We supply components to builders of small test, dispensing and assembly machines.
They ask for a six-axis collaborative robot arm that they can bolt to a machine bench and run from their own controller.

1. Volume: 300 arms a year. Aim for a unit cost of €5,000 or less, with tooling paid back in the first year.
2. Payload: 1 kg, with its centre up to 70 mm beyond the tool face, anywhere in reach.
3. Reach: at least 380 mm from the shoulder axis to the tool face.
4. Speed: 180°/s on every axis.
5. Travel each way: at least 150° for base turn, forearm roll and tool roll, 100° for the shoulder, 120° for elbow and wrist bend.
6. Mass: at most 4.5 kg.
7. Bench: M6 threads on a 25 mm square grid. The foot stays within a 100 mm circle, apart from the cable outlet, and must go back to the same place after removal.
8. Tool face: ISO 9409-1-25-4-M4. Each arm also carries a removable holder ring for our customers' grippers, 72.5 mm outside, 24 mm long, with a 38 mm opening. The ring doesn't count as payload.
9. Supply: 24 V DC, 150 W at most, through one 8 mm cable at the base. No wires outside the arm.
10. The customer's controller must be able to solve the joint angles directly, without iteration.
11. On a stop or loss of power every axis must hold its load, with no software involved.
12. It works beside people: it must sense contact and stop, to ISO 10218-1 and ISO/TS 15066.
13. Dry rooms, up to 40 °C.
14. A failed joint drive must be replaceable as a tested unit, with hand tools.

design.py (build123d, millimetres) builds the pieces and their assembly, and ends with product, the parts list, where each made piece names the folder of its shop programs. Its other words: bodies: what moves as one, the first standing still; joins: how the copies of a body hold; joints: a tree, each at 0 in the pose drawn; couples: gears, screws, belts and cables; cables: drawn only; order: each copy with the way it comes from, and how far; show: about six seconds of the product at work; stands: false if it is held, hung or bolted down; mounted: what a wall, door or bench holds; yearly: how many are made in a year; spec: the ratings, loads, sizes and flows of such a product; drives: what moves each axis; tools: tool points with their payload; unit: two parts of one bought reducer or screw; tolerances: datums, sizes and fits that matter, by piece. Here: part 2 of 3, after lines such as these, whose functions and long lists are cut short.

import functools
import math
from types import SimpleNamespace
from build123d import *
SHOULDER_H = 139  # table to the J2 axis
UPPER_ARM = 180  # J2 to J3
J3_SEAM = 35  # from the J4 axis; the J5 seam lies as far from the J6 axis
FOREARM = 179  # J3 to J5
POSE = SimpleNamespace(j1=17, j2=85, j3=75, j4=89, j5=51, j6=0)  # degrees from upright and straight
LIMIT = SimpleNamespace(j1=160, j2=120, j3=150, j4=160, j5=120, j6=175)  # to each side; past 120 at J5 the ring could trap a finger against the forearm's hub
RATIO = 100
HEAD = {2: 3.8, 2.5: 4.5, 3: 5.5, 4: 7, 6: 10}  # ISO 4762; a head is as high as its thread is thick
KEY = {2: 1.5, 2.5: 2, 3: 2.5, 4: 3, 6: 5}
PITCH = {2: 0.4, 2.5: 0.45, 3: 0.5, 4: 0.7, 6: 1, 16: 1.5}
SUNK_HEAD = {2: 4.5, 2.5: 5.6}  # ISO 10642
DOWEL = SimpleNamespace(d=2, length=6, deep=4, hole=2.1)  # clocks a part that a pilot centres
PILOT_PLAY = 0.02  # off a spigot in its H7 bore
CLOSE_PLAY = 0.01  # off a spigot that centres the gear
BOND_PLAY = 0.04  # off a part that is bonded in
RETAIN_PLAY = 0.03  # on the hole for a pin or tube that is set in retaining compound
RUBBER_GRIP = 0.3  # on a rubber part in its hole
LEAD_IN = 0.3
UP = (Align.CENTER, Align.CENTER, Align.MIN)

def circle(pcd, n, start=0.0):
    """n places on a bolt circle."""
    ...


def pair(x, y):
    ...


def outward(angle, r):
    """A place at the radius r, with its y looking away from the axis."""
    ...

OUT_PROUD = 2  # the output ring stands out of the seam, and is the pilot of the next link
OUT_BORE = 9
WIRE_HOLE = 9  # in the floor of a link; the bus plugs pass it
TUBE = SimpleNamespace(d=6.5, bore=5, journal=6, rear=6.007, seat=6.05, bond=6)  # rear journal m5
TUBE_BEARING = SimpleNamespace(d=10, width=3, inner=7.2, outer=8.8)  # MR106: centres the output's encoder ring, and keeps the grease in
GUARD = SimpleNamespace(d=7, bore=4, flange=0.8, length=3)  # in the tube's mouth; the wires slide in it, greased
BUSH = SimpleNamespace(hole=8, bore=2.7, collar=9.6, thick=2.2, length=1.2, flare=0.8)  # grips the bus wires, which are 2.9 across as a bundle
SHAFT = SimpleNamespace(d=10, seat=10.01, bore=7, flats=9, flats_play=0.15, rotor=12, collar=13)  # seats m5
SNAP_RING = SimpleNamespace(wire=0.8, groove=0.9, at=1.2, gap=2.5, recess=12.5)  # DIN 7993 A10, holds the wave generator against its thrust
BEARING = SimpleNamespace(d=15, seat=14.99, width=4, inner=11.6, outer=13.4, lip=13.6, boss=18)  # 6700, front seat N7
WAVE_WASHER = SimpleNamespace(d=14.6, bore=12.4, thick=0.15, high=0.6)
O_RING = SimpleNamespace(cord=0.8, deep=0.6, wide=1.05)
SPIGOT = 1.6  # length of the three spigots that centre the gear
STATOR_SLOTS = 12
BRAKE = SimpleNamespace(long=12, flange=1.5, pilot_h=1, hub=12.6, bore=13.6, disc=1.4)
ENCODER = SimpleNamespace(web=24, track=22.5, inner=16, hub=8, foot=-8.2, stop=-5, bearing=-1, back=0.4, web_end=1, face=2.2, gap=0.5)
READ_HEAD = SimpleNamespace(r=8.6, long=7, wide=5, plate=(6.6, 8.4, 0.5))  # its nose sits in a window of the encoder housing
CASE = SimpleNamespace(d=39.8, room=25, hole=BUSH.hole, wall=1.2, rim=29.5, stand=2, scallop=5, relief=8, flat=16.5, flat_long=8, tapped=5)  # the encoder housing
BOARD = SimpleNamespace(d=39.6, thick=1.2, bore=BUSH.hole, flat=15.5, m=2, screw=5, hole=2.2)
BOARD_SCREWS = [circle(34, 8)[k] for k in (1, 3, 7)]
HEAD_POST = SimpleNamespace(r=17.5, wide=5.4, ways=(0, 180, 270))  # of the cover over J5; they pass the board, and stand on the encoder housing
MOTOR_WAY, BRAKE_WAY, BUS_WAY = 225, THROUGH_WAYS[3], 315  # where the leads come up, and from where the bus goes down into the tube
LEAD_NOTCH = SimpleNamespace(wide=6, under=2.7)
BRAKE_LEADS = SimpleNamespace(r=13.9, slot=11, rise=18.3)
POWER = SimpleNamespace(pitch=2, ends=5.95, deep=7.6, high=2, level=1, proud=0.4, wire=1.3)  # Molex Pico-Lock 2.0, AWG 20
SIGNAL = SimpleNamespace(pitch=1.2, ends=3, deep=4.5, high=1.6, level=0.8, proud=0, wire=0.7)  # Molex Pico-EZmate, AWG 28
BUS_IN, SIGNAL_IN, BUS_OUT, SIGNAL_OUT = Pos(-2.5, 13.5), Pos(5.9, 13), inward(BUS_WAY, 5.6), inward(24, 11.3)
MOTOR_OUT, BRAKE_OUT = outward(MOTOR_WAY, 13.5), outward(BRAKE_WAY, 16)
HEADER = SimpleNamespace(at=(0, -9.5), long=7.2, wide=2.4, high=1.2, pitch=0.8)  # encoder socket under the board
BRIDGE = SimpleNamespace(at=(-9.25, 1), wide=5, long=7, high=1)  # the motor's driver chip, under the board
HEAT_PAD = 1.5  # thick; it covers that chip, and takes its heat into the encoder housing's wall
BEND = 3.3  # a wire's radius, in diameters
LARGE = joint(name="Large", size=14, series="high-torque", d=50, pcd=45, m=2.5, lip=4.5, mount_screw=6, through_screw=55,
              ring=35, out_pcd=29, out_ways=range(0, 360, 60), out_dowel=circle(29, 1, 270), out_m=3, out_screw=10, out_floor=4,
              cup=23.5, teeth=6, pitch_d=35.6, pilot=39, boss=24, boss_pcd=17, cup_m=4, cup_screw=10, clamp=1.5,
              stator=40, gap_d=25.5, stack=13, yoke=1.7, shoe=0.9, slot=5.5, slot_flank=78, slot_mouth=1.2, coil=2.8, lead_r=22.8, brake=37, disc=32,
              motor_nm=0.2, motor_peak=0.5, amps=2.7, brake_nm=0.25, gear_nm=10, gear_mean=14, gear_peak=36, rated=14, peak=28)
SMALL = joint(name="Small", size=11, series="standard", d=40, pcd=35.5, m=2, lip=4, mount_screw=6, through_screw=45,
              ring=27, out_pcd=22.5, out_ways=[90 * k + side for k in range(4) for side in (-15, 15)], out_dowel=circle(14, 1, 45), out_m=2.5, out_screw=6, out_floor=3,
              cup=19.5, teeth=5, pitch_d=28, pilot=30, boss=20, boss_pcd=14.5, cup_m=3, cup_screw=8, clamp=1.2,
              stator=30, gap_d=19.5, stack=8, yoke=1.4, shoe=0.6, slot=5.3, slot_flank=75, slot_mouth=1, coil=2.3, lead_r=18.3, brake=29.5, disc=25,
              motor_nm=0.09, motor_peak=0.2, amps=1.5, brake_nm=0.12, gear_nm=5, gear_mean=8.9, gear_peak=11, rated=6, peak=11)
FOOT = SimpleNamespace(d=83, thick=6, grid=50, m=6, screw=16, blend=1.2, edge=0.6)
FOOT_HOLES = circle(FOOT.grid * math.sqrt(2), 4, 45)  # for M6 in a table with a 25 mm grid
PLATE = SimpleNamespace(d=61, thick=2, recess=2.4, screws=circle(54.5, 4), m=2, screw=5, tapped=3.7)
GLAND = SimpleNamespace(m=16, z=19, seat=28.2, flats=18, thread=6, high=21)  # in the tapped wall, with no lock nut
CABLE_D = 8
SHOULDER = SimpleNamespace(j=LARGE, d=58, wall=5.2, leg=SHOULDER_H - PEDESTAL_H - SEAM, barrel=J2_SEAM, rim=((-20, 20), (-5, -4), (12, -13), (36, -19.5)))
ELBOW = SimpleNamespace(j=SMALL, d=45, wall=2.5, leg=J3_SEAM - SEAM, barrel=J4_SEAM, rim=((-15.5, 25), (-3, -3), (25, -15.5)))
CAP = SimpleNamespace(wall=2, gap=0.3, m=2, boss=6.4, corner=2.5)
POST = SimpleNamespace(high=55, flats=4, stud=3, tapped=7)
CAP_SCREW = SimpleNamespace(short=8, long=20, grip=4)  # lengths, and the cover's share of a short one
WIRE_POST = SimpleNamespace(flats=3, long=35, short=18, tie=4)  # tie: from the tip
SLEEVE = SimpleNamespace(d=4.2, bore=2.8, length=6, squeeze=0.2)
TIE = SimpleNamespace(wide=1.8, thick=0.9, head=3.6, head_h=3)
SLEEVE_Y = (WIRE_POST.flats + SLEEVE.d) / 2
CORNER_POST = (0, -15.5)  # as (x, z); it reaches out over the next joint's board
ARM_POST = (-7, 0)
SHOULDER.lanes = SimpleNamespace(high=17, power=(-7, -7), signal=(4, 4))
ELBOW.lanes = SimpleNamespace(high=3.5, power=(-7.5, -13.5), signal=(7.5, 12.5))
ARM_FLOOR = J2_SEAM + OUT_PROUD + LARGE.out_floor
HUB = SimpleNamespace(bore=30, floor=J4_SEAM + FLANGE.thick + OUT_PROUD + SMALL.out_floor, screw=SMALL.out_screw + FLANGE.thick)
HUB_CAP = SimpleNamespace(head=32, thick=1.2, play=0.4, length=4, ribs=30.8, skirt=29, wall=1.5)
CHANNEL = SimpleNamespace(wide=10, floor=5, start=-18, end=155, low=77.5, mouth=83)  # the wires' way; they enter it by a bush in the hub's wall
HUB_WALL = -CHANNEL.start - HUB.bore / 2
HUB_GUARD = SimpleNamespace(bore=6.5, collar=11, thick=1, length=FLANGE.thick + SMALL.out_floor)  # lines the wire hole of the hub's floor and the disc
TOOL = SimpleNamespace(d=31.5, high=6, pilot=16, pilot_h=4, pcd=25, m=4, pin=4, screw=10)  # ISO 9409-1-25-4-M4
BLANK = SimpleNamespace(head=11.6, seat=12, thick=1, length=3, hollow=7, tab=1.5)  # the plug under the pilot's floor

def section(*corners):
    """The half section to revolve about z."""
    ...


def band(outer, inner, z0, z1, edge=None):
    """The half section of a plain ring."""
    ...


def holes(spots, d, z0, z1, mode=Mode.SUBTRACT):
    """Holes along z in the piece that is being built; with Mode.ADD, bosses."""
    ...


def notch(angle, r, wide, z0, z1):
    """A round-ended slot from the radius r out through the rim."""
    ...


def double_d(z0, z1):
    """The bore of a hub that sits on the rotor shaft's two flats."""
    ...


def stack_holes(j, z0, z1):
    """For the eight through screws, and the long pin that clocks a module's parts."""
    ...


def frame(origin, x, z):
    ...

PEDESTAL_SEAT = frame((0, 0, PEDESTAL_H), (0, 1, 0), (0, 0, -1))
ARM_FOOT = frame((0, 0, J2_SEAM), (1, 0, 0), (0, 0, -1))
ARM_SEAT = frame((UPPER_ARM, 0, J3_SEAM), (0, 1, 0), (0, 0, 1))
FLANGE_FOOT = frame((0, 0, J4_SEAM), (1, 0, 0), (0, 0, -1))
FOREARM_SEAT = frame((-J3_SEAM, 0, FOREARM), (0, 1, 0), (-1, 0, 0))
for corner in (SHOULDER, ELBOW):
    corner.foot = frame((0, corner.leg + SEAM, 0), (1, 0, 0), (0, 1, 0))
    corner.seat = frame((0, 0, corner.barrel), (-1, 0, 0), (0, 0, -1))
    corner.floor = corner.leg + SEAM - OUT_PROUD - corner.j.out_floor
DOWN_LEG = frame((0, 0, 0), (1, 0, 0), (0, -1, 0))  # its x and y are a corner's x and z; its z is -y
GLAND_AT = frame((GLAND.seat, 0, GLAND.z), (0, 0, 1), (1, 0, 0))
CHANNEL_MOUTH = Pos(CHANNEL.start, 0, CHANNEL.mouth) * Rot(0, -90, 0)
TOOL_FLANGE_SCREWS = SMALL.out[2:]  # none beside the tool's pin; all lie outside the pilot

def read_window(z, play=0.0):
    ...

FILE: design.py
def clamp_ring_outside(j):
    pilot = OUT_BORE - PILOT_PLAY
    return ((pilot, j.gear_z - TUBE.bond, LEAD_IN), (pilot, j.boss_z), (j.boss, j.boss_z), (j.boss, j.clamp_z))


def clamp_ring_inside(j):
    return ((TUBE.seat, j.clamp_z, 0.1), (TUBE.seat, j.gear_z - TUBE.bond))


def make_clamp_ring(j):
    with BuildPart() as ring:
        revolve(section(*clamp_ring_outside(j), *clamp_ring_inside(j)))
        holes(j.cup_screws, j.cup_m + 0.2, j.boss_z, j.clamp_z)
    return ring.part


def cable_tube_outline(j):
    """The front shoulder stops on the clamp ring; the rear one sets the height of bearing and encoder ring."""
    return ((TUBE.journal, 0, 0.2), (TUBE.journal, j.clamp_z), (TUBE.d, j.clamp_z), (TUBE.d, j.journal_z), (TUBE.rear, j.journal_z), (TUBE.rear, j.tube_end, 0.2),
            (TUBE.bore, j.tube_end), (TUBE.bore, 0))


def make_cable_tube(j):
    with BuildPart() as tube:
        revolve(section(*cable_tube_outline(j)))
    return tube.part


def make_driver_board():
    with BuildPart() as board:
        revolve(band(BOARD.d, BOARD.bore, 0, BOARD.thick))
        split(bisect_by=Plane.XZ.offset(-BOARD.flat))
        holes(BOARD_SCREWS, BOARD.hole, 0, BOARD.thick)
        for angle in HEAD_POST.ways:
            notch(angle, HEAD_POST.r - HEAD_POST.wide / 2 - CAP.gap, HEAD_POST.wide + 2 * CAP.gap, 0, BOARD.thick)
        notch(MOTOR_WAY, SMALL.lead_r - LEAD_NOTCH.wide / 2 - 0.5, LEAD_NOTCH.wide + 1, 0, BOARD.thick)
        notch(BRAKE_WAY, BRAKE_LEADS.rise - 1.5, 3, 0, BOARD.thick)
    return board.part


# ================================================================ bought parts of a joint module
def race(j, play=0.0):
    """The crossed rollers, as (diameter, z) corners of a ridge on the output ring"""
    z, d = j.lip + 3, j.ring + 2 * play
    return ((d, z - 1.4), (d + 2.8, z), (d, z + 1.4))


def spigot_with_groove(j, z, sense):
    """From a spigot's end over the O-ring's groove at its root to the face at z; sense is the way that the spigot points."""
    spigot, groove, floor = j.pilot - CLOSE_PLAY, j.pilot + 2 * O_RING.wide, z - sense * O_RING.deep
    return ((spigot, z + SPIGOT * sense, LEAD_IN), (spigot, floor), (groove, floor), (groove, z))


def make_output_outer_ring(j):
    bore = j.ring + 0.06
    with BuildPart() as ring:
        revolve(section((j.d - PILOT_PLAY, j.lip, LEAD_IN), (j.d - PILOT_PLAY, j.gear_z), *spigot_with_groove(j, j.gear_z, 1)[::-1], (j.pitch_d + 0.6, j.gear_z + SPIGOT), (bore, j.gear_z),
                        *race(j, 0.03)[::-1], (bore, j.lip + 1.5), (j.ring + 3.5, j.lip + 1.5), (j.ring + 3.5, j.lip)))
        holes(j.mount + j.through, j.m, j.lip, j.gear_z)
        holes(j.mount_dowel, DOWEL.d + RETAIN_PLAY, j.lip, j.lip + DOWEL.deep)
        holes(j.stack_pin, DOWEL.d + RETAIN_PLAY, j.gear_z - DOWEL.deep, j.gear_z)
    return ring.part


def make_output_inner_ring(j):
    with BuildPart() as ring:
        revolve(section((OUT_BORE, -OUT_PROUD), (j.ring - PILOT_PLAY, -OUT_PROUD, LEAD_IN), (j.ring - PILOT_PLAY, 0), (j.ring, 0.2), *race(j), (j.ring, j.gear_z), (OUT_BORE, j.gear_z, LEAD_IN)))
        holes(j.out, j.out_m, -OUT_PROUD, j.out_tapped)
        holes(j.cup_screws, j.cup_m, j.cup_tapped, j.gear_z)
        holes(j.out_dowel, DOWEL.d + RETAIN_PLAY, -OUT_PROUD, DOWEL.deep - OUT_PROUD)
    return ring.part


def make_output_seal(j):
    """The output bearing's own seal; its rim and its lip are drawn free, as far as they are squeezed."""
    d, z = j.ring, j.lip + 0.1
    rim, lip = d + 3.5 + RUBBER_GRIP / 2, d - RUBBER_GRIP
    with BuildPart() as seal:
        revolve(section((rim, z), (rim, z + 1.4), (d + 2.5, z + 1.4), (d + 2.5, z + 0.5), (d + 1.2, z + 0.5), (lip, z + 1.2), (lip, z + 0.7), (d + 1, z)))
    return seal.part


def make_circular_spline(j):
    """It has an O-ring in each face. Its teeth, 0.3 high, are drawn as a smooth bore"""
    groove = j.pilot + 2 * O_RING.wide
    with BuildPart() as spline:
        revolve(section((j.pitch_d, j.teeth_z), (j.pitch_d + 0.6, j.teeth_z - SPIGOT), *spigot_with_groove(j, j.teeth_z, -1), (j.body, j.teeth_z), (j.body, j.motor_z),
                        (groove, j.motor_z), (groove, j.motor_z - O_RING.deep), (j.pilot, j.motor_z - O_RING.deep), (j.pilot, j.cup_z + 0.2), (j.pitch_d, j.cup_z + 0.2)))
        stack_holes(j, j.teeth_z, j.motor_z)
    return spline.part


def make_flexspline(j):
    d, z = j.pitch_d - 0.1, j.gear_z
    with BuildPart() as cup:
        revolve(section((OUT_BORE, z), (j.boss, z), (j.boss, z + 1), (d - 0.3, z + 1, 1), (d - 0.3, j.teeth_z - 0.3), (d, j.teeth_z), (d, j.cup_z),
                        (d - 1, j.cup_z), (d - 1, z + 1.35, 0.8), (j.boss, z + 1.35), (j.boss, j.boss_z), (OUT_BORE, j.boss_z)))
        holes(j.cup_screws, j.cup_m + 0.2, z, j.boss_z)
    return cup.part


def make_wave_generator(j):
    """The cam in its thin ball bearing. It is a few tenths oval, and is drawn round"""
    d, z, ball = j.pitch_d - 1.2, j.teeth_z, 0.07 * j.pitch_d
    balls = d - 1.6 - ball
    with BuildPart() as cam:
        revolve(section((0, z), (d, z), (d, j.cup_z), (BEARING.boss + 1, j.cup_z), (BEARING.boss + 1, j.bearing_z - 1.5), (BEARING.inner, j.bearing_z - 1.5), (BEARING.inner, j.bearing_z), (0, j.bearing_z)))
        revolve(band(balls + 0.8 * ball, balls - 0.8 * ball, z + j.teeth / 2 - 0.2, j.cup_z), mode=Mode.SUBTRACT)
        with Locations(*[(x, y, z + j.teeth / 2) for x, y in circle(balls, 17)]):
            Sphere(ball / 2)
        double_d(z, j.bearing_z)
        holes([(0, 0)], SHAFT.d, j.bearing_z - 0.6, j.bearing_z)
        holes([(0, 0)], SNAP_RING.recess, z, j.snap_z + SNAP_RING.wire / 2)
    return cam.part


def make_snap_ring():
    with BuildPart() as ring:
        Torus(SHAFT.d / 2, SNAP_RING.wire / 2)
        with Locations((SHAFT.d / 2, 0)):
            Box(SHAFT.d / 2, SNAP_RING.gap, 2 * SNAP_RING.wire, mode=Mode.SUBTRACT)
    return ring.part


def make_o_ring(j):
    with BuildPart() as ring:
        Torus((j.pilot + O_RING.cord) / 2, O_RING.cord / 2)
    return ring.part


def stator_slots(j, play=0.0):
    """The twelve slots between the teeth, through the stack."""
    inner, outer = j.gap_d / 2 + j.shoe, j.stator / 2 - j.yoke
    with BuildSketch(Plane.XY.offset(j.stack_z)) as slots:
        with PolarLocations((inner + outer) / 2, STATOR_SLOTS):
            Trapezoid(j.slot - play, outer - inner - play, j.slot_flank, rotation=90)
    return slots.sketch


def make_stator(j):
    with BuildPart() as stack:
        revolve(band(j.stator - BOND_PLAY, j.gap_d, j.stack_z, j.stack_end))
        extrude(stator_slots(j), j.stack, mode=Mode.SUBTRACT)
        with Locations((0, 0, j.stack_z)):
            with PolarLocations(j.gap_d / 2, STATOR_SLOTS):  # each slot opens into the air gap: the flux goes through the teeth, and the winding needle gets in
                Box(3 * j.shoe, j.slot_mouth, j.stack, align=UP, mode=Mode.SUBTRACT)
    return stack.part


def make_windings(j):
    with BuildPart() as windings:
        for z0, z1 in ((j.stack_z - j.coil, j.stack_z), (j.stack_end, j.stack_end + j.coil)):
            revolve(band(j.winding, j.gap_d + 1, z0, z1, 0.6))
        extrude(stator_slots(j, 0.1), j.stack)
        for z in (j.stack_z - j.coil, j.stack_end + j.coil):  # between the coils
            with Locations((0, 0, z)):
                with PolarLocations((j.winding + j.gap_d) / 4, STATOR_SLOTS):
                    Box(j.winding - j.gap_d, 0.5, j.coil, mode=Mode.SUBTRACT)
    return windings.part


def make_rotor(j):
    d = j.gap_d - 0.7
    with BuildPart() as rotor:
        revolve(band(d, SHAFT.rotor, j.stack_z, j.stack_end))
        with Locations((0, 0, j.stack_z)):
            with PolarLocations(d / 2, 14):  # between the magnets
                Box(3, 0.5, j.stack, align=UP, mode=Mode.SUBTRACT)
    return rotor.part


def ball_row(bearing, play=0.0):
    """The balls as one ring, with no cage or seals"""
    with BuildSketch(Plane.XZ) as row:
        with Locations(((bearing.inner + bearing.outer) / 4, bearing.width / 2)):
            Circle(0.8 + play)
    return row.sketch


def make_bearing_inner_ring(bearing, bore):
    with BuildPart() as ring:
        revolve(band(bearing.inner, bore, 0, bearing.width))
        revolve(ball_row(bearing))
    return ring.part


def make_bearing_outer_ring(bearing):
    with BuildPart() as ring:
        revolve(band(bearing.d, bearing.outer, 0, bearing.width, 0.15))
        revolve(ball_row(bearing, 0.02), mode=Mode.SUBTRACT)
    return ring.part


def make_wave_washer():
    """Drawn as fitted, at half its free height; it preloads the rotor's bearings with about 7 N."""
    rise = (WAVE_WASHER.high - WAVE_WASHER.thick) / 2
    rims = [Edge.make_spline([(x, y, rise + rise * math.cos(3 * math.atan2(y, x))) for x, y in circle(d, 36)], periodic=True) for d in (WAVE_WASHER.bore, WAVE_WASHER.d)]
    with BuildPart() as washer:
        extrude(Face.make_surface_from_curves(*rims), WAVE_WASHER.thick, dir=(0, 0, 1))
    return washer.part


def make_brake_body(j):
    """Its flange is the counter plate. Behind the disc an unbroken ring, 9 long, holds armature, springs and coil, which are drawn as one"""
    d, armature = j.brake - 2 * PILOT_PLAY, j.flange_z + BRAKE.disc + 0.1
    with BuildPart() as brake:
        revolve(section((BEARING.boss, j.brake_z, LEAD_IN), (j.body, j.brake_z), (j.body, j.flange_z), (d, j.flange_z), (d, j.brake_end, LEAD_IN), (BRAKE.bore, j.brake_end),
                        (BRAKE.bore, armature), (j.disc + 1, armature), (j.disc + 1, j.flange_z), (BEARING.boss, j.flange_z)))
        stack_holes(j, j.brake_z, j.flange_z)
        notch(MOTOR_WAY, j.notch_r, LEAD_NOTCH.wide, j.brake_z, j.flange_z)
    return brake.part


def make_brake_disc(j):
    z = j.flange_z + 0.05
    with BuildPart() as disc:
        revolve(band(j.disc, 0, z, z + BRAKE.disc))
        revolve(band(BRAKE.hub, 0, z, z + BRAKE.disc + 0.4))
        double_d(z - 1, z + 3)
    return disc.part


# The encoder's rings have their origin on the brake's back.
def make_motor_encoder_ring():
    """Its hub is keyed on the shaft's two flats, and is bonded against the shaft's end with a medium retaining compound.

    Its steel web shields both tracks from the brake's coil.
    """
    e, lip = ENCODER, ENCODER.bearing - TUBE_BEARING.width - 0.3
    with BuildPart() as ring:
        revolve(section((e.hub, e.foot), (BRAKE.hub, e.foot), (BRAKE.hub, e.back), (e.web, e.back), (e.web, e.web_end), (e.track, e.web_end), (e.track, e.face),
                        (e.inner + 1.5, e.face), (e.inner + 1.5, e.web_end), (TUBE_BEARING.d, e.web_end, LEAD_IN), (TUBE_BEARING.d, lip), (e.hub, lip)))
        double_d(e.foot, e.stop)
        holes(pair(e.web / 2, 0), e.web - e.track - 0.2, e.back, e.web_end)  # for a puller, which draws bearing and output ring off with it once they are warm
    return ring.part


def make_output_encoder_ring():
    """It is bonded on the tube like the motor's ring, and stops on the bearing's inner ring."""
    e, disc, bore = ENCODER, ENCODER.web_end + 0.3, TUBE.journal + RETAIN_PLAY
    with BuildPart() as ring:
        revolve(section((bore, e.bearing, 0.2), (TUBE_BEARING.inner, e.bearing), (TUBE_BEARING.inner, disc), (e.inner, disc), (e.inner, e.face), (bore, e.face)))
    return ring.part


def make_encoder_read_head():
    """Its plate lies on the encoder housing's wall, at z = 0; the sensors are in its nose."""
    with BuildPart() as head:
        extrude(read_window(0, BOND_PLAY), -CASE.wall)
        with Locations((0, -READ_HEAD.r - 0.6)):
            Box(*READ_HEAD.plate, align=UP)
        with Locations(HEADER.at):  # the header that plugs into the driver board
            Box(HEADER.wide, HEADER.long, CASE.stand - HEADER.high - 0.1, align=UP)
            Box(HEADER.wide - 1.6, HEADER.long - 1.6, CASE.stand - 0.5, align=UP)
    return head.part


def make_bridge_chip():
    with BuildPart() as chip:
        with Locations((*BRIDGE.at, -BRIDGE.high)):
            Box(BRIDGE.wide, BRIDGE.long, BRIDGE.high, align=UP)
    return chip.part


def make_heat_pad():
    """Drawn free; the chip squeezes it by 0.5."""
    with BuildPart() as pad:
        with Locations(BRIDGE.at):
            Box(BRIDGE.wide, BRIDGE.long, HEAT_PAD, align=UP)
    return pad.part


def make_encoder_socket():
    with BuildPart() as socket:
        with Locations((*HEADER.at, -HEADER.high)):
            Box(HEADER.wide, HEADER.long, HEADER.high, align=UP)
            Box(HEADER.wide - 1.3, HEADER.long - 1.3, HEADER.high - 0.3, align=UP, mode=Mode.SUBTRACT)
    return socket.part


FROM_MOUTH = (Align.CENTER, Align.MAX, Align.MIN)


def socket_length(kind, pins):
    return kind.pitch * (pins - 1) + kind.ends


def plug_body(kind, pins, play, mode):
    """A power plug slides into its socket's mouth, and a signal plug is pressed in from above. Their latches aren't drawn"""
    wide, deep, floor = socket_length(kind, pins) - 1.4, kind.deep - 1.4, 0.25
    high = kind.high - floor * (2 if kind is POWER else 1)
    with Locations((0, kind.proud, floor + play / 2)):
        Box(wide - play, deep + kind.proud - play / 2, high - play, align=FROM_MOUTH, mode=mode)
        with Locations((wide / 2, 0)):  # the key
            Box(0.7 - play, deep / 2 - play, high - play, align=FROM_MOUTH, mode=mode)


def make_socket(kind, pins):
    with BuildPart() as socket:
        Box(socket_length(kind, pins), kind.deep, kind.high, align=FROM_MOUTH)
        plug_body(kind, pins, 0, Mode.SUBTRACT)
    return socket.part


def make_plug(kind, pins):
    with BuildPart() as plug:
        plug_body(kind, pins, 0.06, Mode.ADD)
    return plug.part


def make_wire_guard():
    shank = TUBE.bore + RUBBER_GRIP
    with BuildPart() as guard:
        revolve(section((GUARD.bore, GUARD.length), (shank, GUARD.length, LEAD_IN), (shank, 0), (GUARD.d, 0), (GUARD.d, -GUARD.flange), (GUARD.bore, -GUARD.flange, 0.5)))
    return guard.part


def make_wire_bush(length=BUSH.length):
    """In a module it sits in the encoder housing's wall, and the board squeezes its collar. It is slit to go round the wires, and is drawn closed"""
    shank = BUSH.hole + RUBBER_GRIP
    with BuildPart() as bush:
        revolve(section((BUSH.bore, -length, LEAD_IN), (shank, -length, 0.2), (shank, 0), (BUSH.collar, 0), (BUSH.collar, BUSH.thick), (BUSH.bore, BUSH.thick, BUSH.flare)))
    return bush.part


def make_hub_guard():
    """It is slit like the bush, and is drawn closed"""
    g, shank = HUB_GUARD, WIRE_HOLE + RUBBER_GRIP
    with BuildPart() as guard:
        revolve(section((g.bore, -g.length), (shank, -g.length, LEAD_IN), (shank, 0), (g.collar, 0), (g.collar, g.thick), (g.bore, g.thick, BUSH.flare)))
    return guard.part


def make_wire_sleeve():
    """It is slit like the bush, and is drawn closed"""
    with BuildPart() as sleeve:
        revolve(band(SLEEVE.d, SLEEVE.bore, -SLEEVE.length / 2, SLEEVE.length / 2))
    return sleeve.part


def make_wire_tie():
    """Drawn tight round the post, on its axis, and the sleeve; the tail is cut off."""
    r = (SLEEVE.d - SLEEVE.squeeze) / 2
    corners = circle(WIRE_POST.flats / math.cos(math.radians(30)), 6, 180)[:4]
    with BuildPart() as tie:
        with BuildSketch() as strap:
            with BuildLine():
                Polyline((-r, SLEEVE_Y), *corners, (r, SLEEVE_Y))
                ThreePointArc((r, SLEEVE_Y), (0, SLEEVE_Y + r), (-r, SLEEVE_Y))
            loop = make_face()
            offset(amount=TIE.thick)
            add(loop, mode=Mode.SUBTRACT)
        extrude(amount=TIE.wide / 2, both=True)
        with Locations((SLEEVE.d / 2 + TIE.head_h / 2, SLEEVE_Y / 2)):
            Box(TIE.head_h, TIE.head, TIE.head)
    return tie.part


def make_hub_cap():
    """Its two ribs are drawn free, as far as they are squeezed. A blade lifts it by its rim."""
    c, hollow = HUB_CAP, HUB_CAP.skirt - 2 * HUB_CAP.wall
    ribs = [corner for z in (1 - c.length, 2.5 - c.length) for corner in ((c.skirt, z - 0.6), (c.ribs, z), (c.ribs, z + 0.5), (c.skirt, z + 0.5))]
    with BuildPart() as cap:
        revolve(section((0, 0), (hollow, 0), (hollow, -c.length), (c.skirt, -c.length), *ribs, (c.skirt, 0), (c.head, 0), (c.head, c.thick), (0, c.thick)))
    return cap.part


def make_blanking_plug():
    """Closes the hollow of J6 until a tool's wires need it. Its head stops in a counterbore, and pliers pull it by the tab in its hollow."""
    shank, floor = WIRE_HOLE + RUBBER_GRIP, 1 - BLANK.length
    with BuildPart() as plug:
        revolve(section((0, -BLANK.length), (shank, -BLANK.length, LEAD_IN), (shank, 0), (BLANK.head, 0), (BLANK.head, BLANK.thick - 0.1), (BLANK.hollow, BLANK.thick - 0.1), (BLANK.hollow, floor), (0, floor)))
        with Locations((0, 0, floor)):
            Box(BLANK.tab, BLANK.hollow - 2, BLANK.thick - 0.1 - floor, align=UP)
    return plug.part


# ================================================================ standard parts
def make_cap_screw(m, length):
    with BuildPart() as screw:
        revolve(section((0, -length), (m, -length, 0.12 * m), (m, 0), (HEAD[m], 0), (HEAD[m], m, 0.1 * m), (0, m)))
        with BuildSketch(Plane.XY.offset(m)):
            RegularPolygon(KEY[m] / 2, 6, major_radius=False)
        extrude(amount=-0.55 * m, mode=Mode.SUBTRACT)
    return screw.part


def make_countersunk_screw(m, length):
    with BuildPart() as screw:
        revolve(section((0, -length), (m, -length, 0.1 * m), (m, (m - SUNK_HEAD[m]) / 2), (SUNK_HEAD[m], 0), (0, 0)))
        with BuildSketch():
            RegularPolygon(0.3 * m, 6, major_radius=False)
        extrude(amount=-0.44 * m, mode=Mode.SUBTRACT)
    return screw.part


def make_dowel(length=DOWEL.length):
    with BuildPart() as dowel:
        revolve(band(DOWEL.d, 0, 0, length, 0.2))
    return dowel.part


def make_post(flats, high):
    with BuildPart() as post:
        with BuildSketch():
            RegularPolygon(flats / 2, 6, major_radius=False)
        extrude(amount=high)
        holes([(0, 0)], CAP.m, -POST.stud, 0, Mode.ADD)
        holes([(0, 0)], CAP.m, high - POST.tapped, high)
    return post.part


def make_cable_gland():
    """M16 x 1.5 brass gland, drawn tight on its cable."""
    with BuildPart() as gland:
        revolve(section((CABLE_D + 1, -GLAND.thread), (GLAND.m, -GLAND.thread, 0.7), (GLAND.m, 0), (GLAND.m - 1, 0), (GLAND.m - 1, 7), (GLAND.flats - 0.7, 7),
                        (GLAND.flats - 0.7, GLAND.high - 5), (GLAND.flats - 2.5, GLAND.high - 2), (CABLE_D + 3, GLAND.high), (CABLE_D, GLAND.high), (CABLE_D, 8), (CABLE_D + 1, 7)))
        for z0, z1 in ((0, 5), (6, 13.5)):  # the hexagons of body and dome nut
            with BuildSketch(Plane.XY.offset(z0)):
                RegularPolygon(GLAND.flats / 2, 6, major_radius=False)
                Circle(GLAND.flats * 0.555, mode=Mode.INTERSECT)
                Circle(CABLE_D / 2 + 1, mode=Mode.SUBTRACT)
            extrude(amount=z1 - z0)
    return gland.part


SUPPLY_PLUG = SimpleNamespace(d=23.5, body=21, clamp=14, nose=16.7, length=45, pcd=11, pins=5, pin=2)  # GX20-5


def make_supply_plug():
    """A shrink sleeve builds the cable up to its clamp. Body, ring and insert are drawn as one"""
    p = SUPPLY_PLUG
    ring, ring_end = p.length - 15.6, p.length - 3.5
    with BuildPart() as plug:
        revolve(section((0, 0), (p.clamp, 0), (p.clamp, 8), (p.body, 11), (p.body, ring), (p.d, ring), (p.d, ring_end, 0.5), (p.nose, ring_end), (p.nose, p.length), (0, p.length)))
        holes(circle(p.pcd, p.pins, 90), p.pin, p.length - 12, p.length)
    return plug.part


# ================================================================ where the links and modules stand
ON_TABLE = Pos(0, 0, FOOT.screw - FOOT.thick)  # the table's face; the foot's screws reach into it down to z = 0
AT_GLAND = ON_TABLE * GLAND_AT
AT_SHOULDER = ON_TABLE * Pos(0, 0, SHOULDER_H) * Rot(0, 0, POSE.j1) * Rot(-90, 0, 0)
AT_ARM = AT_SHOULDER * Rot(0, 0, POSE.j2 - 90)
AT_ELBOW = AT_ARM * Pos(UPPER_ARM, 0, 0) * Rot(0, 0, 90 - POSE.j3) * Rot(90, 0, 0)
AT_FOREARM = AT_ELBOW * Rot(0, 0, POSE.j4 - 90)
AT_WRIST = AT_FOREARM * Pos(0, 0, FOREARM) * Rot(POSE.j5, 0, 0) * Rot(0, 0, 90)
AT_TOOL = AT_WRIST * Rot(0, 0, POSE.j6)


def module(k, j, on, moves, seat, out):
    """Joint k: seat places what stands still in it, out what turns with the next link."""
    return SimpleNamespace(k=k, name=f"J{k}", j=j, on=on, moves=moves, rotor=f"J{k} rotor", seat=seat, out=out)


MODULES = [
    module(1, LARGE, "base", "shoulder", ON_TABLE * PEDESTAL_SEAT, AT_SHOULDER * SHOULDER.foot),
    module(2, LARGE, "shoulder", "upper arm", AT_SHOULDER * SHOULDER.seat, AT_ARM * ARM_FOOT),
    module(3, SMALL, "upper arm", "elbow", AT_ARM * ARM_SEAT, AT_ELBOW * ELBOW.foot),
    module(4, SMALL, "elbow", "forearm", AT_ELBOW * ELBOW.seat, AT_FOREARM * FLANGE_FOOT),
    module(5, SMALL, "forearm", "wrist", AT_FOREARM * FOREARM_SEAT, AT_WRIST * ELBOW.foot),
    module(6, SMALL, "wrist", "tool", AT_WRIST * ELBOW.seat, AT_TOOL * FLANGE_FOOT),
]
J1, J2, J3, J4, J5, J6 = MODULES
BIG, LITTLE = MODULES[:2], MODULES[2:]
FLIP = Rot(180, 0, 0)
SUPPLY_PLUG_AT = ON_TABLE * frame((187, 372, SUPPLY_PLUG.d / 2), (1, 0, 0), (0, 1, 0))
TABLE_SCREWS = FOOT_HOLES[1::2]  # two of the four holes are used
AT_HUB_BUSH = AT_FOREARM * CHANNEL_MOUTH


def wire_grip(n, post, foot, high, lanes=None):
    """A post's frame has its z along the joint's axis, and its y toward that axis."""
    tie = foot * Pos(0, 0, high - WIRE_POST.tie)
    return SimpleNamespace(post=post, tie_name=f"Wire tie-{n}", sleeve_name=f"Wire sleeve-{n}", foot=foot, tie=tie, sleeve=tie * Pos(0, SLEEVE_Y), lanes=lanes)


GRIPS = {  # by the link that turns; the forearm has a bush instead
    "shoulder": wire_grip(1, "Wire post-1", AT_SHOULDER * DOWN_LEG * Pos(*CORNER_POST, -SHOULDER.floor), WIRE_POST.long, SHOULDER.lanes),
    "upper arm": wire_grip(2, "Short wire post-1", AT_ARM * Pos(*ARM_POST, ARM_FLOOR) * Rot(0, 0, -90), WIRE_POST.short),
    "elbow": wire_grip(3, "Wire post-2", AT_ELBOW * DOWN_LEG * Pos(*CORNER_POST, -ELBOW.floor), WIRE_POST.long, ELBOW.lanes),
    "wrist": wire_grip(4, "Wire post-3", AT_WRIST * DOWN_LEG * Pos(*CORNER_POST, -ELBOW.floor), WIRE_POST.long, ELBOW.lanes),
}


def spots(place, points, z, turn=Location()):
    return [place * Pos(x, y, z) * turn for x, y in points]


def on_board(m, *sockets):
    return [m.seat * Pos(0, 0, m.j.board_end) * socket for socket in sockets]


# The places of each module's repeated pieces.
PLACES = {
    "mount screw": lambda m: spots(m.seat, m.j.mount, m.j.head_z, FLIP),
    "through screw": lambda m: spots(m.seat, m.j.through, m.j.through_z),
    "stack pin": lambda m: spots(m.seat, m.j.stack_pin, m.j.gear_z - DOWEL.deep),
    "flexspline screw": lambda m: spots(m.out, m.j.cup_screws, m.j.clamp_z),
    "output screw": lambda m: spots(m.out, TOOL_FLANGE_SCREWS if m is J6 else m.j.out, -OUT_PROUD - m.j.out_floor, FLIP) * (m is not J4),
    "O-ring": lambda m: [m.seat * Pos(0, 0, z) for z in (m.j.gear_z - O_RING.deep / 2, m.j.teeth_z + O_RING.deep / 2, m.j.motor_z - O_RING.deep / 2)],
    "Snap ring": lambda m: [m.seat * Pos(0, 0, m.j.snap_z)],
    "Tube bearing outer ring": lambda m: [m.seat * Pos(0, 0, m.j.journal_z)],
    "Tube bearing inner ring": lambda m: [m.out * Pos(0, 0, m.j.journal_z)],
    "Rotor bearing outer ring": lambda m: [m.seat * Pos(0, 0, z) for z in (m.j.bearing_z, m.j.rear_z)],
    "Rotor bearing inner ring": lambda m: [m.seat * Pos(0, 0, z) for z in (m.j.bearing_z, m.j.rear_z)],
    "Wave washer": lambda m: [m.seat * Pos(0, 0, m.j.rear_z + BEARING.width)],
    "Mount dowel": lambda m: spots(m.seat, m.j.mount_dowel, m.j.lip + DOWEL.deep, FLIP),
    "Output dowel": lambda m: spots(m.out, m.j.out_dowel, DOWEL.deep - OUT_PROUD, FLIP),
    "Motor encoder ring": lambda m: [m.seat * Pos(0, 0, m.j.brake_end)],
    "Output encoder ring": lambda m: [m.out * Pos(0, 0, m.j.brake_end)],
    "Encoder read head": lambda m: [m.seat * Pos(0, 0, m.j.wall_end)],
    "Thermal pad": lambda m: [m.seat * Pos(0, 0, m.j.wall_end)],
    "Wire bush": lambda m: [m.seat * Pos(0, 0, m.j.wall_end)] * (m is not J6),
    "Driver board": lambda m: [m.seat * Pos(0, 0, m.j.board_z)],
    "Encoder socket": lambda m: [m.seat * Pos(0, 0, m.j.board_z)],
    "Bridge chip": lambda m: [m.seat * Pos(0, 0, m.j.board_z)],
    "Board screw": lambda m: spots(m.seat, BOARD_SCREWS, m.j.board_end),
    "Bus socket": lambda m: on_board(m, BUS_IN, BUS_OUT),
    "Bus plug": lambda m: on_board(m, BUS_IN) + on_board(m, BUS_OUT) * (m is not J6),
    "Signal socket": lambda m: on_board(m, SIGNAL_IN, SIGNAL_OUT),
    "Signal plug": lambda m: on_board(m, SIGNAL_IN) + on_board(m, SIGNAL_OUT) * (m is not J6),
    "Motor socket": lambda m: on_board(m, MOTOR_OUT),
    "Motor plug": lambda m: on_board(m, MOTOR_OUT),
    "Brake socket": lambda m: on_board(m, BRAKE_OUT),
    "Brake plug": lambda m: on_board(m, BRAKE_OUT),
}
CONNECTORS = {"Bus": (POWER, 2, 6.5), "Motor": (POWER, 3, 5.5), "Signal": (SIGNAL, 3, 2), "Brake": (SIGNAL, 2, 2)}  # kind, pins, amperes
TURNING = ["output bearing inner ring", "flexspline", "clamp ring", "cable tube", "flexspline screw", "output screw", "Output dowel", "Tube bearing inner ring", "Output encoder ring",
           "Wire guard"]
SPINNING = ["rotor shaft", "motor rotor", "wave generator", "brake disc", "Rotor bearing inner ring", "Motor encoder ring", "Snap ring", "Tube bearing outer ring"]
STANDING = ["output bearing outer ring", "output seal", "gear housing", "circular spline", "O-ring", "motor housing", "motor stator", "motor windings", "bearing plate", "brake", "encoder housing",
            "mount screw", "through screw", "stack pin", "Rotor bearing outer ring", "Wave washer", "Mount dowel", "Encoder read head", "Thermal pad", "Driver board", "Encoder socket", "Board screw",
            "Bridge chip", "Wire bush", *(f"{use} {half}" for use in CONNECTORS for half in ("socket", "plug"))]
SIZED = {part for part in TURNING + SPINNING + STANDING if part[0].islower()} | {"O-ring"}  # one piece for each frame size


def places(part, m):
    return PLACES[part](m) if part in PLACES else [m.out if part in TURNING else m.seat]


def fitted(part, modules, piece):
    return [place * piece for m in modules for place in places(part, m)]


def copies(m, *parts):
    """The names of these parts' copies in module m."""
    names = []
    for part in parts:
        piece = f"{m.j.name} {part}" if part in SIZED else part
        before = sum(len(places(part, other)) for other in MODULES[:m.k - 1] if other.j is m.j or part not in SIZED)
        names += [f"{piece}-{before + n + 1}" for n in range(len(places(part, m)))]
    return names


def numbered(piece, first, last):
    return [f"{piece}-{n}" for n in range(first, last + 1)]


# ================================================================ what the pieces are
WHITE, BLUE = "#f2f2f0 paint", "#2766d0 paint"


def made(folder, material, finish):
    return {"folder": folder, "material": material, "finish": finish}


def bought(name, material, finish, grams, *threads, **more):
    return {"bought": name, "material": material, "finish": finish, "grams": grams, **({"threads": sum(threads, [])} if threads else {}), **more}


def cap_screw(m, length, finish="blackened steel"):
    return {"bought": f"ISO4762 M{m}x{length}", "finish": finish}


def threads(points, m, z0, z1, male=False):
    return [{"male": male, "d": m, "pitch": PITCH[m], "from": [x, y, z0], "to": [x, y, z1]} for x, y in points]


def standoff(flats, high, grams):
    return bought(f"male-female hexagon standoff M{CAP.m} x {high} + {POST.stud}, {flats} across flats, brass", "brass C360", "brass", grams,
                  threads([(0, 0)], CAP.m, 0, -POST.stud, male=True), threads([(0, 0)], CAP.m, high, high - POST.tapped))


def module_pieces(j, grams):
    """Bearing, gear, motor and brake are their makers' units, supplied to the module's own holes and pilots. The gear is packed with grease."""
    size = j.name.lower()
    bearing = f"crossed roller bearing with tapped rings, {OUT_BORE} x {j.d} x {j.gear_z + OUT_PROUD:g}"
    gear = f"strain wave reducer, {j.series} long cup set {j.size}, {RATIO} to 1, {j.gear_nm} N m at 2000 rpm, {j.gear_mean} average, {j.gear_peak} peak"
    motor = f"frameless torque motor {j.stator} x {j.stack}, 24 V, {j.amps} A, {j.motor_nm} N m, {j.motor_peak} N m peak, class F, magnets N42SH"
    brake = f"thin spring-applied brake {j.brake} x {BRAKE.long}, {j.brake_nm} N m, 24 V, 3 W to open and 0.5 W to hold"
    pieces = {
        "output bearing outer ring": bought(bearing, "bearing steel 100Cr6", "steel", grams.outer, threads(j.mount, j.m, j.lip, j.gear_z), threads(j.through, j.m, j.gear_z, j.lip)),
        "output bearing inner ring": bought(bearing, "bearing steel 100Cr6", "steel", grams.inner, threads(j.out, j.out_m, -OUT_PROUD, j.out_tapped), threads(j.cup_screws, j.cup_m, j.gear_z, j.cup_tapped)),
        "output seal": bought(f"lip seal {j.ring} x {j.ring + 3.5} x 1.4", "rubber NBR", "black rubber", 0.3),
        "circular spline": bought(gear, "ductile iron", "steel", grams.spline),
        "flexspline": bought(gear, "alloy steel 42CrMo4", "steel", grams.cup),
        "wave generator": bought(gear, "bearing steel 100Cr6", "steel", grams.cam),
        "motor stator": bought(motor, "electrical steel M270-35A", "dark grey paint", grams.stator),
        "motor windings": bought(motor, "copper", "copper", grams.windings),
        "motor rotor": bought(motor, "neodymium magnets on steel", "nickel", grams.rotor),
        "brake": bought(brake, "steel C45", "zinc steel", grams.brake),
        "brake disc": bought(brake, "friction lining on steel", "dark grey plastic", grams.disc),
        "O-ring": {"bought": f"ORING {j.pilot}x{O_RING.cord}", "material": "rubber NBR", "finish": "black rubber"},
        "mount screw": cap_screw(j.m, j.mount_screw),
        "through screw": cap_screw(j.m, j.through_screw),
        "stack pin": {"bought": f"ISO2338 {DOWEL.d}x{j.through_screw}"},
        "flexspline screw": cap_screw(j.cup_m, j.cup_screw),
        "output screw": cap_screw(j.out_m, j.out_screw),
        "gear housing": made(f"{size}_gear_housing", "aluminium 6061-T6", "aluminium"),
        "encoder housing": made(f"{size}_encoder_housing", "aluminium 6061-T6", "aluminium"),
        "motor housing": made(f"{size}_motor_housing", "aluminium 6061-T6", "aluminium"),
        "bearing plate": made(f"{size}_bearing_plate", "aluminium 6061-T6", "aluminium"),
        "rotor shaft": made(f"{size}_rotor_shaft", "alloy steel 42CrMo4", "steel"),
        "clamp ring": made(f"{size}_clamp_ring", "steel C45", "steel"),
        "cable tube": made(f"{size}_cable_tube", "stainless steel 304", "stainless steel"),
    }
    return {f"{j.name} {part}": piece for part, piece in pieces.items()}


def gear_tolerances(j):
    """The wave generator is rigid, so what centres it in the circular spline is held close: spigot h6, bearing seat N7."""
    spigot, seat = [(j.pilot - CLOSE_PLAY) / 2, 0, j.motor_z - SPIGOT / 2], [BEARING.seat / 2, 0, j.bearing_z + BEARING.width / 2]
    return {f"{j.name} motor housing": {"datums": [[j.pcd / 2, 0, j.motor_z], spigot],
                                        "features": [{"at": spigot, "size": [-0.006, CLOSE_PLAY]}, {"at": seat, "size": [-0.013, 0.005], "position": 0.012}]},
            f"{j.name} gear housing": {"features": [{"at": [j.pilot / 2, 0, (j.gear_z + j.teeth_z) / 2], "size": "H7"}]}}


ENCODER_NAME = "dual magnetic ring encoder, absolute, 19 bit, 3.3 V"
ROTOR_BEARING = f"ball bearing 6700 {SHAFT.d} x {BEARING.d} x {BEARING.width}, sealed, C3"
TUBE_BEARING_NAME = f"ball bearing MR106 {TUBE.journal} x {TUBE_BEARING.d} x {TUBE_BEARING.width}, sealed"
PIECES = {
    "Pedestal": {**made("pedestal", "aluminium 6061-T6", WHITE),
                 "threads": [{"male": False, "d": GLAND.m, "pitch": PITCH[GLAND.m], "from": [GLAND.seat, 0, GLAND.z], "to": [GLAND.seat - GLAND.thread, 0, GLAND.z]}]},
    "Base plate": made("base_plate", "aluminium 5052-H32", "aluminium"),
    "Shoulder housing": made("shoulder_housing", "aluminium A356", WHITE),
    "Shoulder cap": made("shoulder_cap", "PA12", BLUE),
    "Upper arm": made("upper_arm", "aluminium A356", WHITE),
    "Upper arm cover": made("upper_arm_cover", "PA12", BLUE),

    "Elbow housing": made("elbow_housing", "aluminium A356", WHITE),
    "Elbow cap": made("elbow_cap", "PA12", BLUE),
    "Forearm flange": made("forearm_flange", "aluminium 6061-T6", WHITE),
    "Forearm": made("forearm", "aluminium A356", WHITE),
    "Forearm cover": made("forearm_cover", "PA12", BLUE),
    "Tool flange": made("tool_flange", "aluminium 6061-T6", "aluminium"),
    "End ring": made("end_ring", "aluminium 6061-T6", "aluminium"),
    "Driver board": made("driver_board", "FR4", "green plastic"),
    **module_pieces(LARGE, SimpleNamespace(outer=33, inner=76, spline=48, cup=14, cam=32, stator=49, windings=30, rotor=35, brake=80, disc=4)),
    **module_pieces(SMALL, SimpleNamespace(outer=22, inner=42, spline=27, cup=9, cam=14, stator=18, windings=10, rotor=9, brake=47, disc=2)),
    "Rotor bearing outer ring": bought(ROTOR_BEARING, "bearing steel 100Cr6", "steel", 0.9),
    "Rotor bearing inner ring": bought(ROTOR_BEARING, "bearing steel 100Cr6", "steel", 1),
    "Wave washer": bought(f"wave washer {WAVE_WASHER.bore} x {WAVE_WASHER.d} x {WAVE_WASHER.thick}, free height 1.2", "spring steel", "steel", 0.05, flexible=True),
    "Snap ring": bought(f"round wire snap ring DIN 7993 A{SHAFT.d}", "spring steel", "steel", 0.1, flexible=True),
    "Tube bearing outer ring": bought(TUBE_BEARING_NAME, "bearing steel 100Cr6", "steel", 0.3),
    "Tube bearing inner ring": bought(TUBE_BEARING_NAME, "bearing steel 100Cr6", "steel", 0.4),
    "Mount dowel": {"bought": f"ISO2338 {DOWEL.d}x{DOWEL.length}"},
    "Output dowel": {"bought": f"ISO2338 {DOWEL.d}x{DOWEL.length}"},
    "Forearm dowel": {"bought": f"ISO2338 {DOWEL.d}x{DOWEL.length}"},
    "Motor encoder ring": bought(f"{ENCODER_NAME}: motor ring", "ferrite rubber on steel", "dark grey plastic", 5.5),
    "Output encoder ring": bought(f"{ENCODER_NAME}: output ring", "ferrite rubber on steel", "dark grey plastic", 1.3),
    "Encoder read head": bought(f"{ENCODER_NAME}: read head", "FR4", "black plastic", 0.3),
    "Encoder socket": bought(f"board-to-board socket, 8 pins, {HEADER.pitch} mm", "PBT-GF30", "black plastic", 0.1),
    "Bridge chip": bought(f"three-phase motor driver DRV8316, VQFN-40 {BRIDGE.wide} x {BRIDGE.long}, 8 A peak", "epoxy", "black plastic", 0.1),
    "Cap post": standoff(POST.flats, POST.high, 6),
    "Wire post": standoff(WIRE_POST.flats, WIRE_POST.long, 2.2),
    "Short wire post": standoff(WIRE_POST.flats, WIRE_POST.short, 1.1),
    "Thermal pad": bought(f"thermal gap pad {BRIDGE.wide} x {BRIDGE.long} x {HEAT_PAD}, 6 W/m K, self-adhesive", "silicone", "light blue plastic", 0.15),
    "Wire bush": bought(f"split cable grommet for an {BUSH.hole} mm hole, bore {BUSH.bore}", "rubber NBR", "black rubber", 0.25),
    "Hub bush": bought(f"split cable grommet for an {BUSH.hole} mm hole in a {HUB_WALL:g} mm wall, bore {BUSH.bore}", "rubber NBR", "black rubber", 0.35),
    "Hub guard": bought(f"split sleeve grommet for a {WIRE_HOLE} mm hole, {HUB_GUARD.length} long, bore {HUB_GUARD.bore}", "rubber NBR", "black rubber", 0.4),
    "Wire sleeve": bought(f"slit cable sleeve {SLEEVE.d} x {SLEEVE.length}, bore {SLEEVE.bore}", "silicone", "black rubber", 0.05),
    "Wire tie": bought(f"miniature cable tie {TIE.wide} x 71, nylon, 36 N", "PA6", "white plastic", 0.1, flexible=True),
    "Hub cap": bought(f"flat ribbed cover cap for a {HUB.bore} mm hole, head {HUB_CAP.head}, white", "TPE", "#f2f2f0 plastic", 1.8),
    "Blanking plug": bought(f"headed blanking plug with pull tab, for a {WIRE_HOLE} mm hole", "rubber NBR", "black rubber", 0.2),
    "Wire guard": bought(f"cable grommet for a {TUBE.bore} mm bore", "rubber NBR", "black rubber", 0.05),
    **{f"{use} {half}": bought(f"keyed flat wire-to-board connector, {'Pico-Lock' if kind is POWER else 'Pico-EZmate'}, {pins} pins, {kind.pitch} mm, {amps} A", "PA6", "white plastic", 0.1)
       for use, (kind, pins, amps) in CONNECTORS.items() for half in ("socket", "plug")},
    "Cable gland": bought(f"brass cable gland M{GLAND.m} x 1.5, cable 5 to 9 mm, IP68", "brass C360", "nickel", 26, threads([(0, 0)], GLAND.m, 0, -GLAND.thread, male=True)),
    "Supply plug": bought(f"circular cable plug of size GX20, {SUPPLY_PLUG.pins} contacts, 7 A", "zinc", "nickel", 41),
    "Base plate screw": {"bought": f"ISO10642 M{PLATE.m}x{PLATE.screw}"},
    "Forearm screw": cap_screw(SMALL.out_m, HUB.screw),
    "Table screw": cap_screw(FOOT.m, FOOT.screw),
    "Ring screw": cap_screw(TOOL.m, TOOL.screw),
    "Board screw": cap_screw(BOARD.m, BOARD.screw),
    "Cover screw": cap_screw(CAP.m, CAP_SCREW.short),
    "Long cover screw": cap_screw(CAP.m, CAP_SCREW.long),
}

LINKS = {  # the first copy of each is the one that sits on the joint's output
    "base": ["Pedestal-1"],
    "shoulder": ["Shoulder housing-1", "Shoulder cap-1", *numbered("Cap post", 1, 2), *numbered("Cover screw", 1, 2), *numbered("Long cover screw", 1, 2)],
    "upper arm": ["Upper arm-1", "Upper arm cover-1", *numbered("Cover screw", 3, 8)],
    "elbow": ["Elbow housing-1", "Elbow cap-1", *numbered("Cover screw", 16, 17)],
    "forearm": ["Forearm flange-1", "Forearm-1", "Forearm cover-1", "Forearm dowel-1", "Hub guard-1", "Hub bush-1", "Hub cap-1", *numbered("Forearm screw", 1, 8), *numbered("Cover screw", 9, 15)],
    "wrist": ["Elbow housing-2", "Elbow cap-2", *numbered("Cover screw", 18, 19)],
    "tool": ["Tool flange-1", "Blanking plug-1", "End ring-1", *numbered("Ring screw", 1, 4)],
}


def bodies():
    inside = {link: [] for link in LINKS}
    for m in MODULES:
        inside[m.on] += copies(m, *STANDING)
        inside[m.moves] += copies(m, *TURNING)
    for link, grip in GRIPS.items():
        inside[link] += [grip.post, grip.sleeve_name, grip.tie_name]
    return {**{link: LINKS[link] + inside[link] for link in LINKS}, **{m.rotor: copies(m, *SPINNING) for m in MODULES}}


def point(place, x=0.0, y=0.0, z=0.0):
    return [round(v, 3) for v in (place * Pos(x, y, z)).position]


def way(place, x=0.0, y=0.0, z=0.0):
    return [round(v, 6) for v in ((place * Pos(x, y, z)).position - place.position).normalized()]


def module_joins(m):
    pairs = [("output seal", "output bearing outer ring", "press"), ("Mount dowel", "output bearing outer ring", "glue"), ("stack pin", "output bearing outer ring", "glue"),
             ("Output dowel", "output bearing inner ring", "glue"), ("cable tube", "clamp ring", "glue"), ("motor stator", "motor housing", "glue"), ("motor rotor", "rotor shaft", "glue"),
             ("wave generator", "rotor shaft", "press"), ("Rotor bearing inner ring", "rotor shaft", "press"), ("Tube bearing inner ring", "cable tube", "press"),
             ("Output encoder ring", "cable tube", "glue"), ("Encoder read head", "encoder housing", "glue"), ("Thermal pad", "encoder housing", "glue"), ("Wire guard", "cable tube", "press"),
             ("Motor encoder ring", "rotor shaft", "glue"), ("Wire bush", "encoder housing", "press"), ("Bridge chip", "Driver board", "solder"),
             *[(f"{use} socket", "Driver board", "solder") for use in (*CONNECTORS, "Encoder")]]
    joins = [[copy, *copies(m, host), how] for part, host, how in pairs for copy in copies(m, part)]
    return [*joins, [copies(m, "Rotor bearing outer ring")[0], *copies(m, "motor housing"), "press"]]


def module_joints(m):
    hinge = {"type": "hinge", "on": m.on, "at": point(m.seat), "axis": way(m.seat, z=-1)}
    limit, pose = getattr(LIMIT, f"j{m.k}"), getattr(POSE, f"j{m.k}")
    return [{"name": m.name, "moves": m.moves, "range": [-limit - pose, limit - pose], **hinge}, {"name": m.rotor, "moves": m.rotor, **hinge}]


# ================================================================ cables
# The five wires that leave a module belong to it. They are threaded through its tube, latched into their plugs and tested on the bench;
# on the arm the plugs pass the links' floors, and nothing but plugs and ties is joined or parted.
# They are torsion wire with strands of 0.05, laid untwisted at the joint's zero with 1 mm of slack, and gripped at both ends, so that no plug feels the twist:
# by the bush in the encoder housing, which stands still, and by the tie or bush in the next link. They are free for 108 in J1, 89 in J2 and J4, and 96 in J3 and J5;
# at a joint's limit that is 1.8 degrees a millimetre at most, or 0.08% of shear in a strand.
# pin: its place in the plug, in pitches; side: where the five lie flat; lay: where they lie in a bundle.
BUS_WIRES = (SimpleNamespace(finish="red plastic", kind=POWER, pin=0.5, side=-1.5, lay=(-0.67, 0.45)),  # 24 V
             SimpleNamespace(finish="black plastic", kind=POWER, pin=-0.5, side=-3, lay=(0.67, 0.45)),  # 0 V
             SimpleNamespace(finish="orange plastic", kind=SIGNAL, pin=1, side=4, lay=(-0.75, -0.65)),  # RUN
             SimpleNamespace(finish="yellow plastic", kind=SIGNAL, pin=0, side=3.2, lay=(0, -0.9)),  # CAN high
             SimpleNamespace(finish="green plastic", kind=SIGNAL, pin=-1, side=2.4, lay=(0.75, -0.65)))  # CAN low; the pair's twist isn't drawn
SUPPLY_RUN = ((76, 18, 22), (108, 50, 19), (138, 95, 15), (160, 143, 11), (177, 205, 7), (186, 275, 4.5))
ARM_RUN_Z = J3_SEAM + SMALL.board_end + POWER.level
LAY = outward(BUS_WAY, 0)  # the bundle's frame in a module
TWIST_IN_TUBE = 2 / 3  # the tube's share of the free length
BOARD_EDGE = 15  # y at which the wires come level to the plugs


def station(body, place, at, toward):
    return [body, point(place, *at), way(place, *toward)]


def at_plug(m, socket, kind, pin, sense):
    return station(m.on, *on_board(m, socket), (pin * kind.pitch, kind.proud, kind.level), (0, sense, 0))


def twisted(m, share=1.0):
    """The bundle's frame where it has taken this share of the joint's angle."""
    return m.seat * Rot(0, 0, -share * getattr(POSE, f"j{m.k}")) * LAY


def lay_in(link, m, wire):
    """A wire's place in the bundle beyond joint m, in a frame whose z lies along that joint's axis."""
    bundle = link.inverse() * twisted(m)
    return tuple((bundle * Pos(*wire.lay)).position - bundle.position)[:2]


def out_of_plug(m, wire):
    """From its plug to the board's bore, down through the bush, and along the tube to its mouth."""
    kind, tube = wire.kind, m.seat * LAY
    socket, radius, level = BUS_OUT if kind is POWER else SIGNAL_OUT, BEND * kind.wire, m.j.board_end + kind.level
    stations = [at_plug(m, socket, kind, wire.pin, 1)]
    if kind is SIGNAL:
        heading = Vector(*way(socket, y=1))
        stations.append(station(m.on, m.seat, tuple((LAY * Pos(*wire.lay, level)).position - radius * heading), heading))
    return [*stations, *(station(m.on, tube, (*wire.lay, z), (0, 0, -1)) for z in (level - radius - 0.3, m.j.wall_z)),
            station(m.moves, twisted(m, TWIST_IN_TUBE), (*wire.lay, -GUARD.flange), (0, 0, -1))]


def into_plug(m, wire):
    """Level over the board's flat edge. At J5 the wires first climb out of the channel, along the flat of the encoder housing."""
    kind, socket = wire.kind, BUS_IN if wire.kind is POWER else SIGNAL_IN
    x, y, radius, level = socket.position.X + wire.pin * kind.pitch, 14.1 if kind is POWER else BOARD_EDGE, BEND * kind.wire, m.j.board_end + kind.level
    climb = [station(m.on, m.seat, (x, y + radius, level - radius), (0, 0, 1))] * (m is J5)
    over = [station(m.on, m.seat, (x, y, level), (0, -1, 0))] * (kind is SIGNAL)
    return [*climb, *over, at_plug(m, socket, kind, wire.pin, -1)]


def spare_loop(after, wire, lanes, start):
    """From start, behind the tie, half round, back along its lane, and half round again toward the plug."""
    socket, lane = (BUS_IN, lanes.power) if wire.kind is POWER else (SIGNAL_IN, lanes.signal)
    plug, pin = Vector(socket.position.X, BOARD_EDGE, after.j.board_end + wire.kind.level), Vector(wire.pin * wire.kind.pitch, 0)
    first, last = (Vector(x, y, after.j.board_end + lanes.high) for x, y in zip(lane, (start.Y, BOARD_EDGE)))
    across = (plug - last).normalized()
    beside = pin - 2 * pin.dot(across) * across

    def crest(a, b, sense):
        return station(after.on, after.seat, tuple((a + b) / 2 + Vector(0, sense * (b - a).length / 2)), b - a)

    return [crest(start, first + beside, -1), *(station(after.on, after.seat, tuple(end + beside), (0, 1, 0)) for end in (first, last)), crest(last + beside, plug + pin, 1)]


def link_run(m, after, wire):
    """To the grip in the turning link, and on along the forearm or the upper arm, or round the loop in a corner."""
    if m is J4:
        lay = lay_in(AT_FOREARM, m, wire)
        bow = [((-41.5, 0, 93), (-0.87, 0, 0.5)), ((-67, 0, 118), (-0.5, 0, 0.87)), ((-80, 0, 141), (-0.55, 0, 0.83)), ((-90, 0, 156), (-0.6, 0, 0.8))]
        return [station(m.moves, AT_FOREARM, (*lay, CHANNEL.mouth - HUB.bore / 2), (0, 0, 1)), *(station(m.moves, AT_HUB_BUSH, (*lay, z), (0, 0, 1)) for z in (-HUB_WALL, BUSH.thick)),
                *(station(m.moves, AT_FOREARM, (x, y + wire.side, z), toward) for (x, y, z), toward in bow)]
    grip = GRIPS[m.moves]
    lay, end = lay_in(grip.sleeve, m, wire), grip.sleeve * Pos(0, 0, SLEEVE.length / 2)
    held = [station(m.moves, end, (*lay, z), (0, 0, 1)) for z in (-SLEEVE.length, 0)]
    if m is J2:
        rise = ARM_RUN_Z - (AT_ARM.inverse() * end).position.Z
        return [*held, station(m.moves, end * Pos(0, rise, rise) * Rot(-90, 0, 0), (*lay, 0), (0, 0, 1)),
                *(station(m.moves, AT_ARM, (x, wire.side, ARM_RUN_Z), (1, 0, 0)) for x in (20, UPPER_ARM - 40))]
    return [*held, *spare_loop(after, wire, grip.lanes, (after.seat.inverse() * end * Pos(*lay)).position)]


def bus_cables():
    cables = []
    for wire in BUS_WIRES:
        runs = [[station("base", AT_GLAND, (wire.lay[1], -wire.side / 2, 7), (0, 0, -1)), station("base", AT_GLAND, (wire.lay[1], -wire.side * 0.9, -GLAND.thread), (0, 0, -1)), *into_plug(J1, wire)]]
        runs += [[*out_of_plug(m, wire), *link_run(m, after, wire), *into_plug(after, wire)] for m, after in zip(MODULES, MODULES[1:])]
        cables += [{"d": wire.kind.wire, "finish": wire.finish, "through": run} for run in runs]
    return cables


def module_leads(m):
    """Three from the windings' rim run up their notch, and two from the brake's back through their slot; all bend over the board into their plugs."""
    j, leads = m.j, []
    radial, z = m.seat * outward(MOTOR_WAY, 0), j.stack_end + j.coil / 2
    for pin, finish in zip((1, 0, -1), ("blue plastic", "green plastic", "yellow plastic")):
        x, radius, level = pin * POWER.pitch, BEND * POWER.wire, j.board_end + POWER.level
        rim = math.sqrt(j.winding ** 2 / 4 - x ** 2)
        over = [station(m.on, radial, (x, j.lead_r - radius, level), (0, -1, 0))] * (j is LARGE)
        leads.append({"d": POWER.wire, "finish": finish, "through": [
            station(m.on, radial, (x, rim, z), (0, 1, 0)), *(station(m.on, radial, (x, j.lead_r, height), (0, 0, 1)) for height in (z + j.lead_r - rim, level - radius)),
            *over, at_plug(m, MOTOR_OUT, POWER, pin, -1)]})
    radial = m.seat * outward(BRAKE_WAY, 0)
    for pin in (0.5, -0.5):
        x, height = pin * SIGNAL.pitch, j.board_end + SIGNAL.level - BEND * SIGNAL.wire
        leads.append({"d": SIGNAL.wire, "finish": "white plastic", "through": [
            station(m.on, radial, (x, BRAKE_LEADS.r, j.brake_end), (0, 1, 0.7)), station(m.on, radial, (x, BRAKE_LEADS.rise, height), (0, 0, 1)), at_plug(m, BRAKE_OUT, SIGNAL, pin, -1)]})
    return leads


def supply_cable():
    ends = [point(AT_GLAND, z=GLAND.high), *(point(ON_TABLE, *p) for p in SUPPLY_RUN), point(SUPPLY_PLUG_AT)]
    between = [["base", list(b), way(Location(), *(Vector(*c) - Vector(*a)))] for a, b, c in zip(ends, ends[1:], ends[2:])]
    return {"d": CABLE_D, "finish": "black rubber", "through": [station("base", AT_GLAND, (0, 0, 8), (0, 0, 1)), station("base", AT_GLAND, (0, 0, GLAND.high), (0, 0, 1)), *between,
                                                                station("base", SUPPLY_PLUG_AT, (0, 0, 0), (0, 0, 1))]}


# ================================================================ order of assembly
def put(names, toward=None, travel=0):
    return {"put": names, **({"from": toward, "travel": travel} if toward else {})}
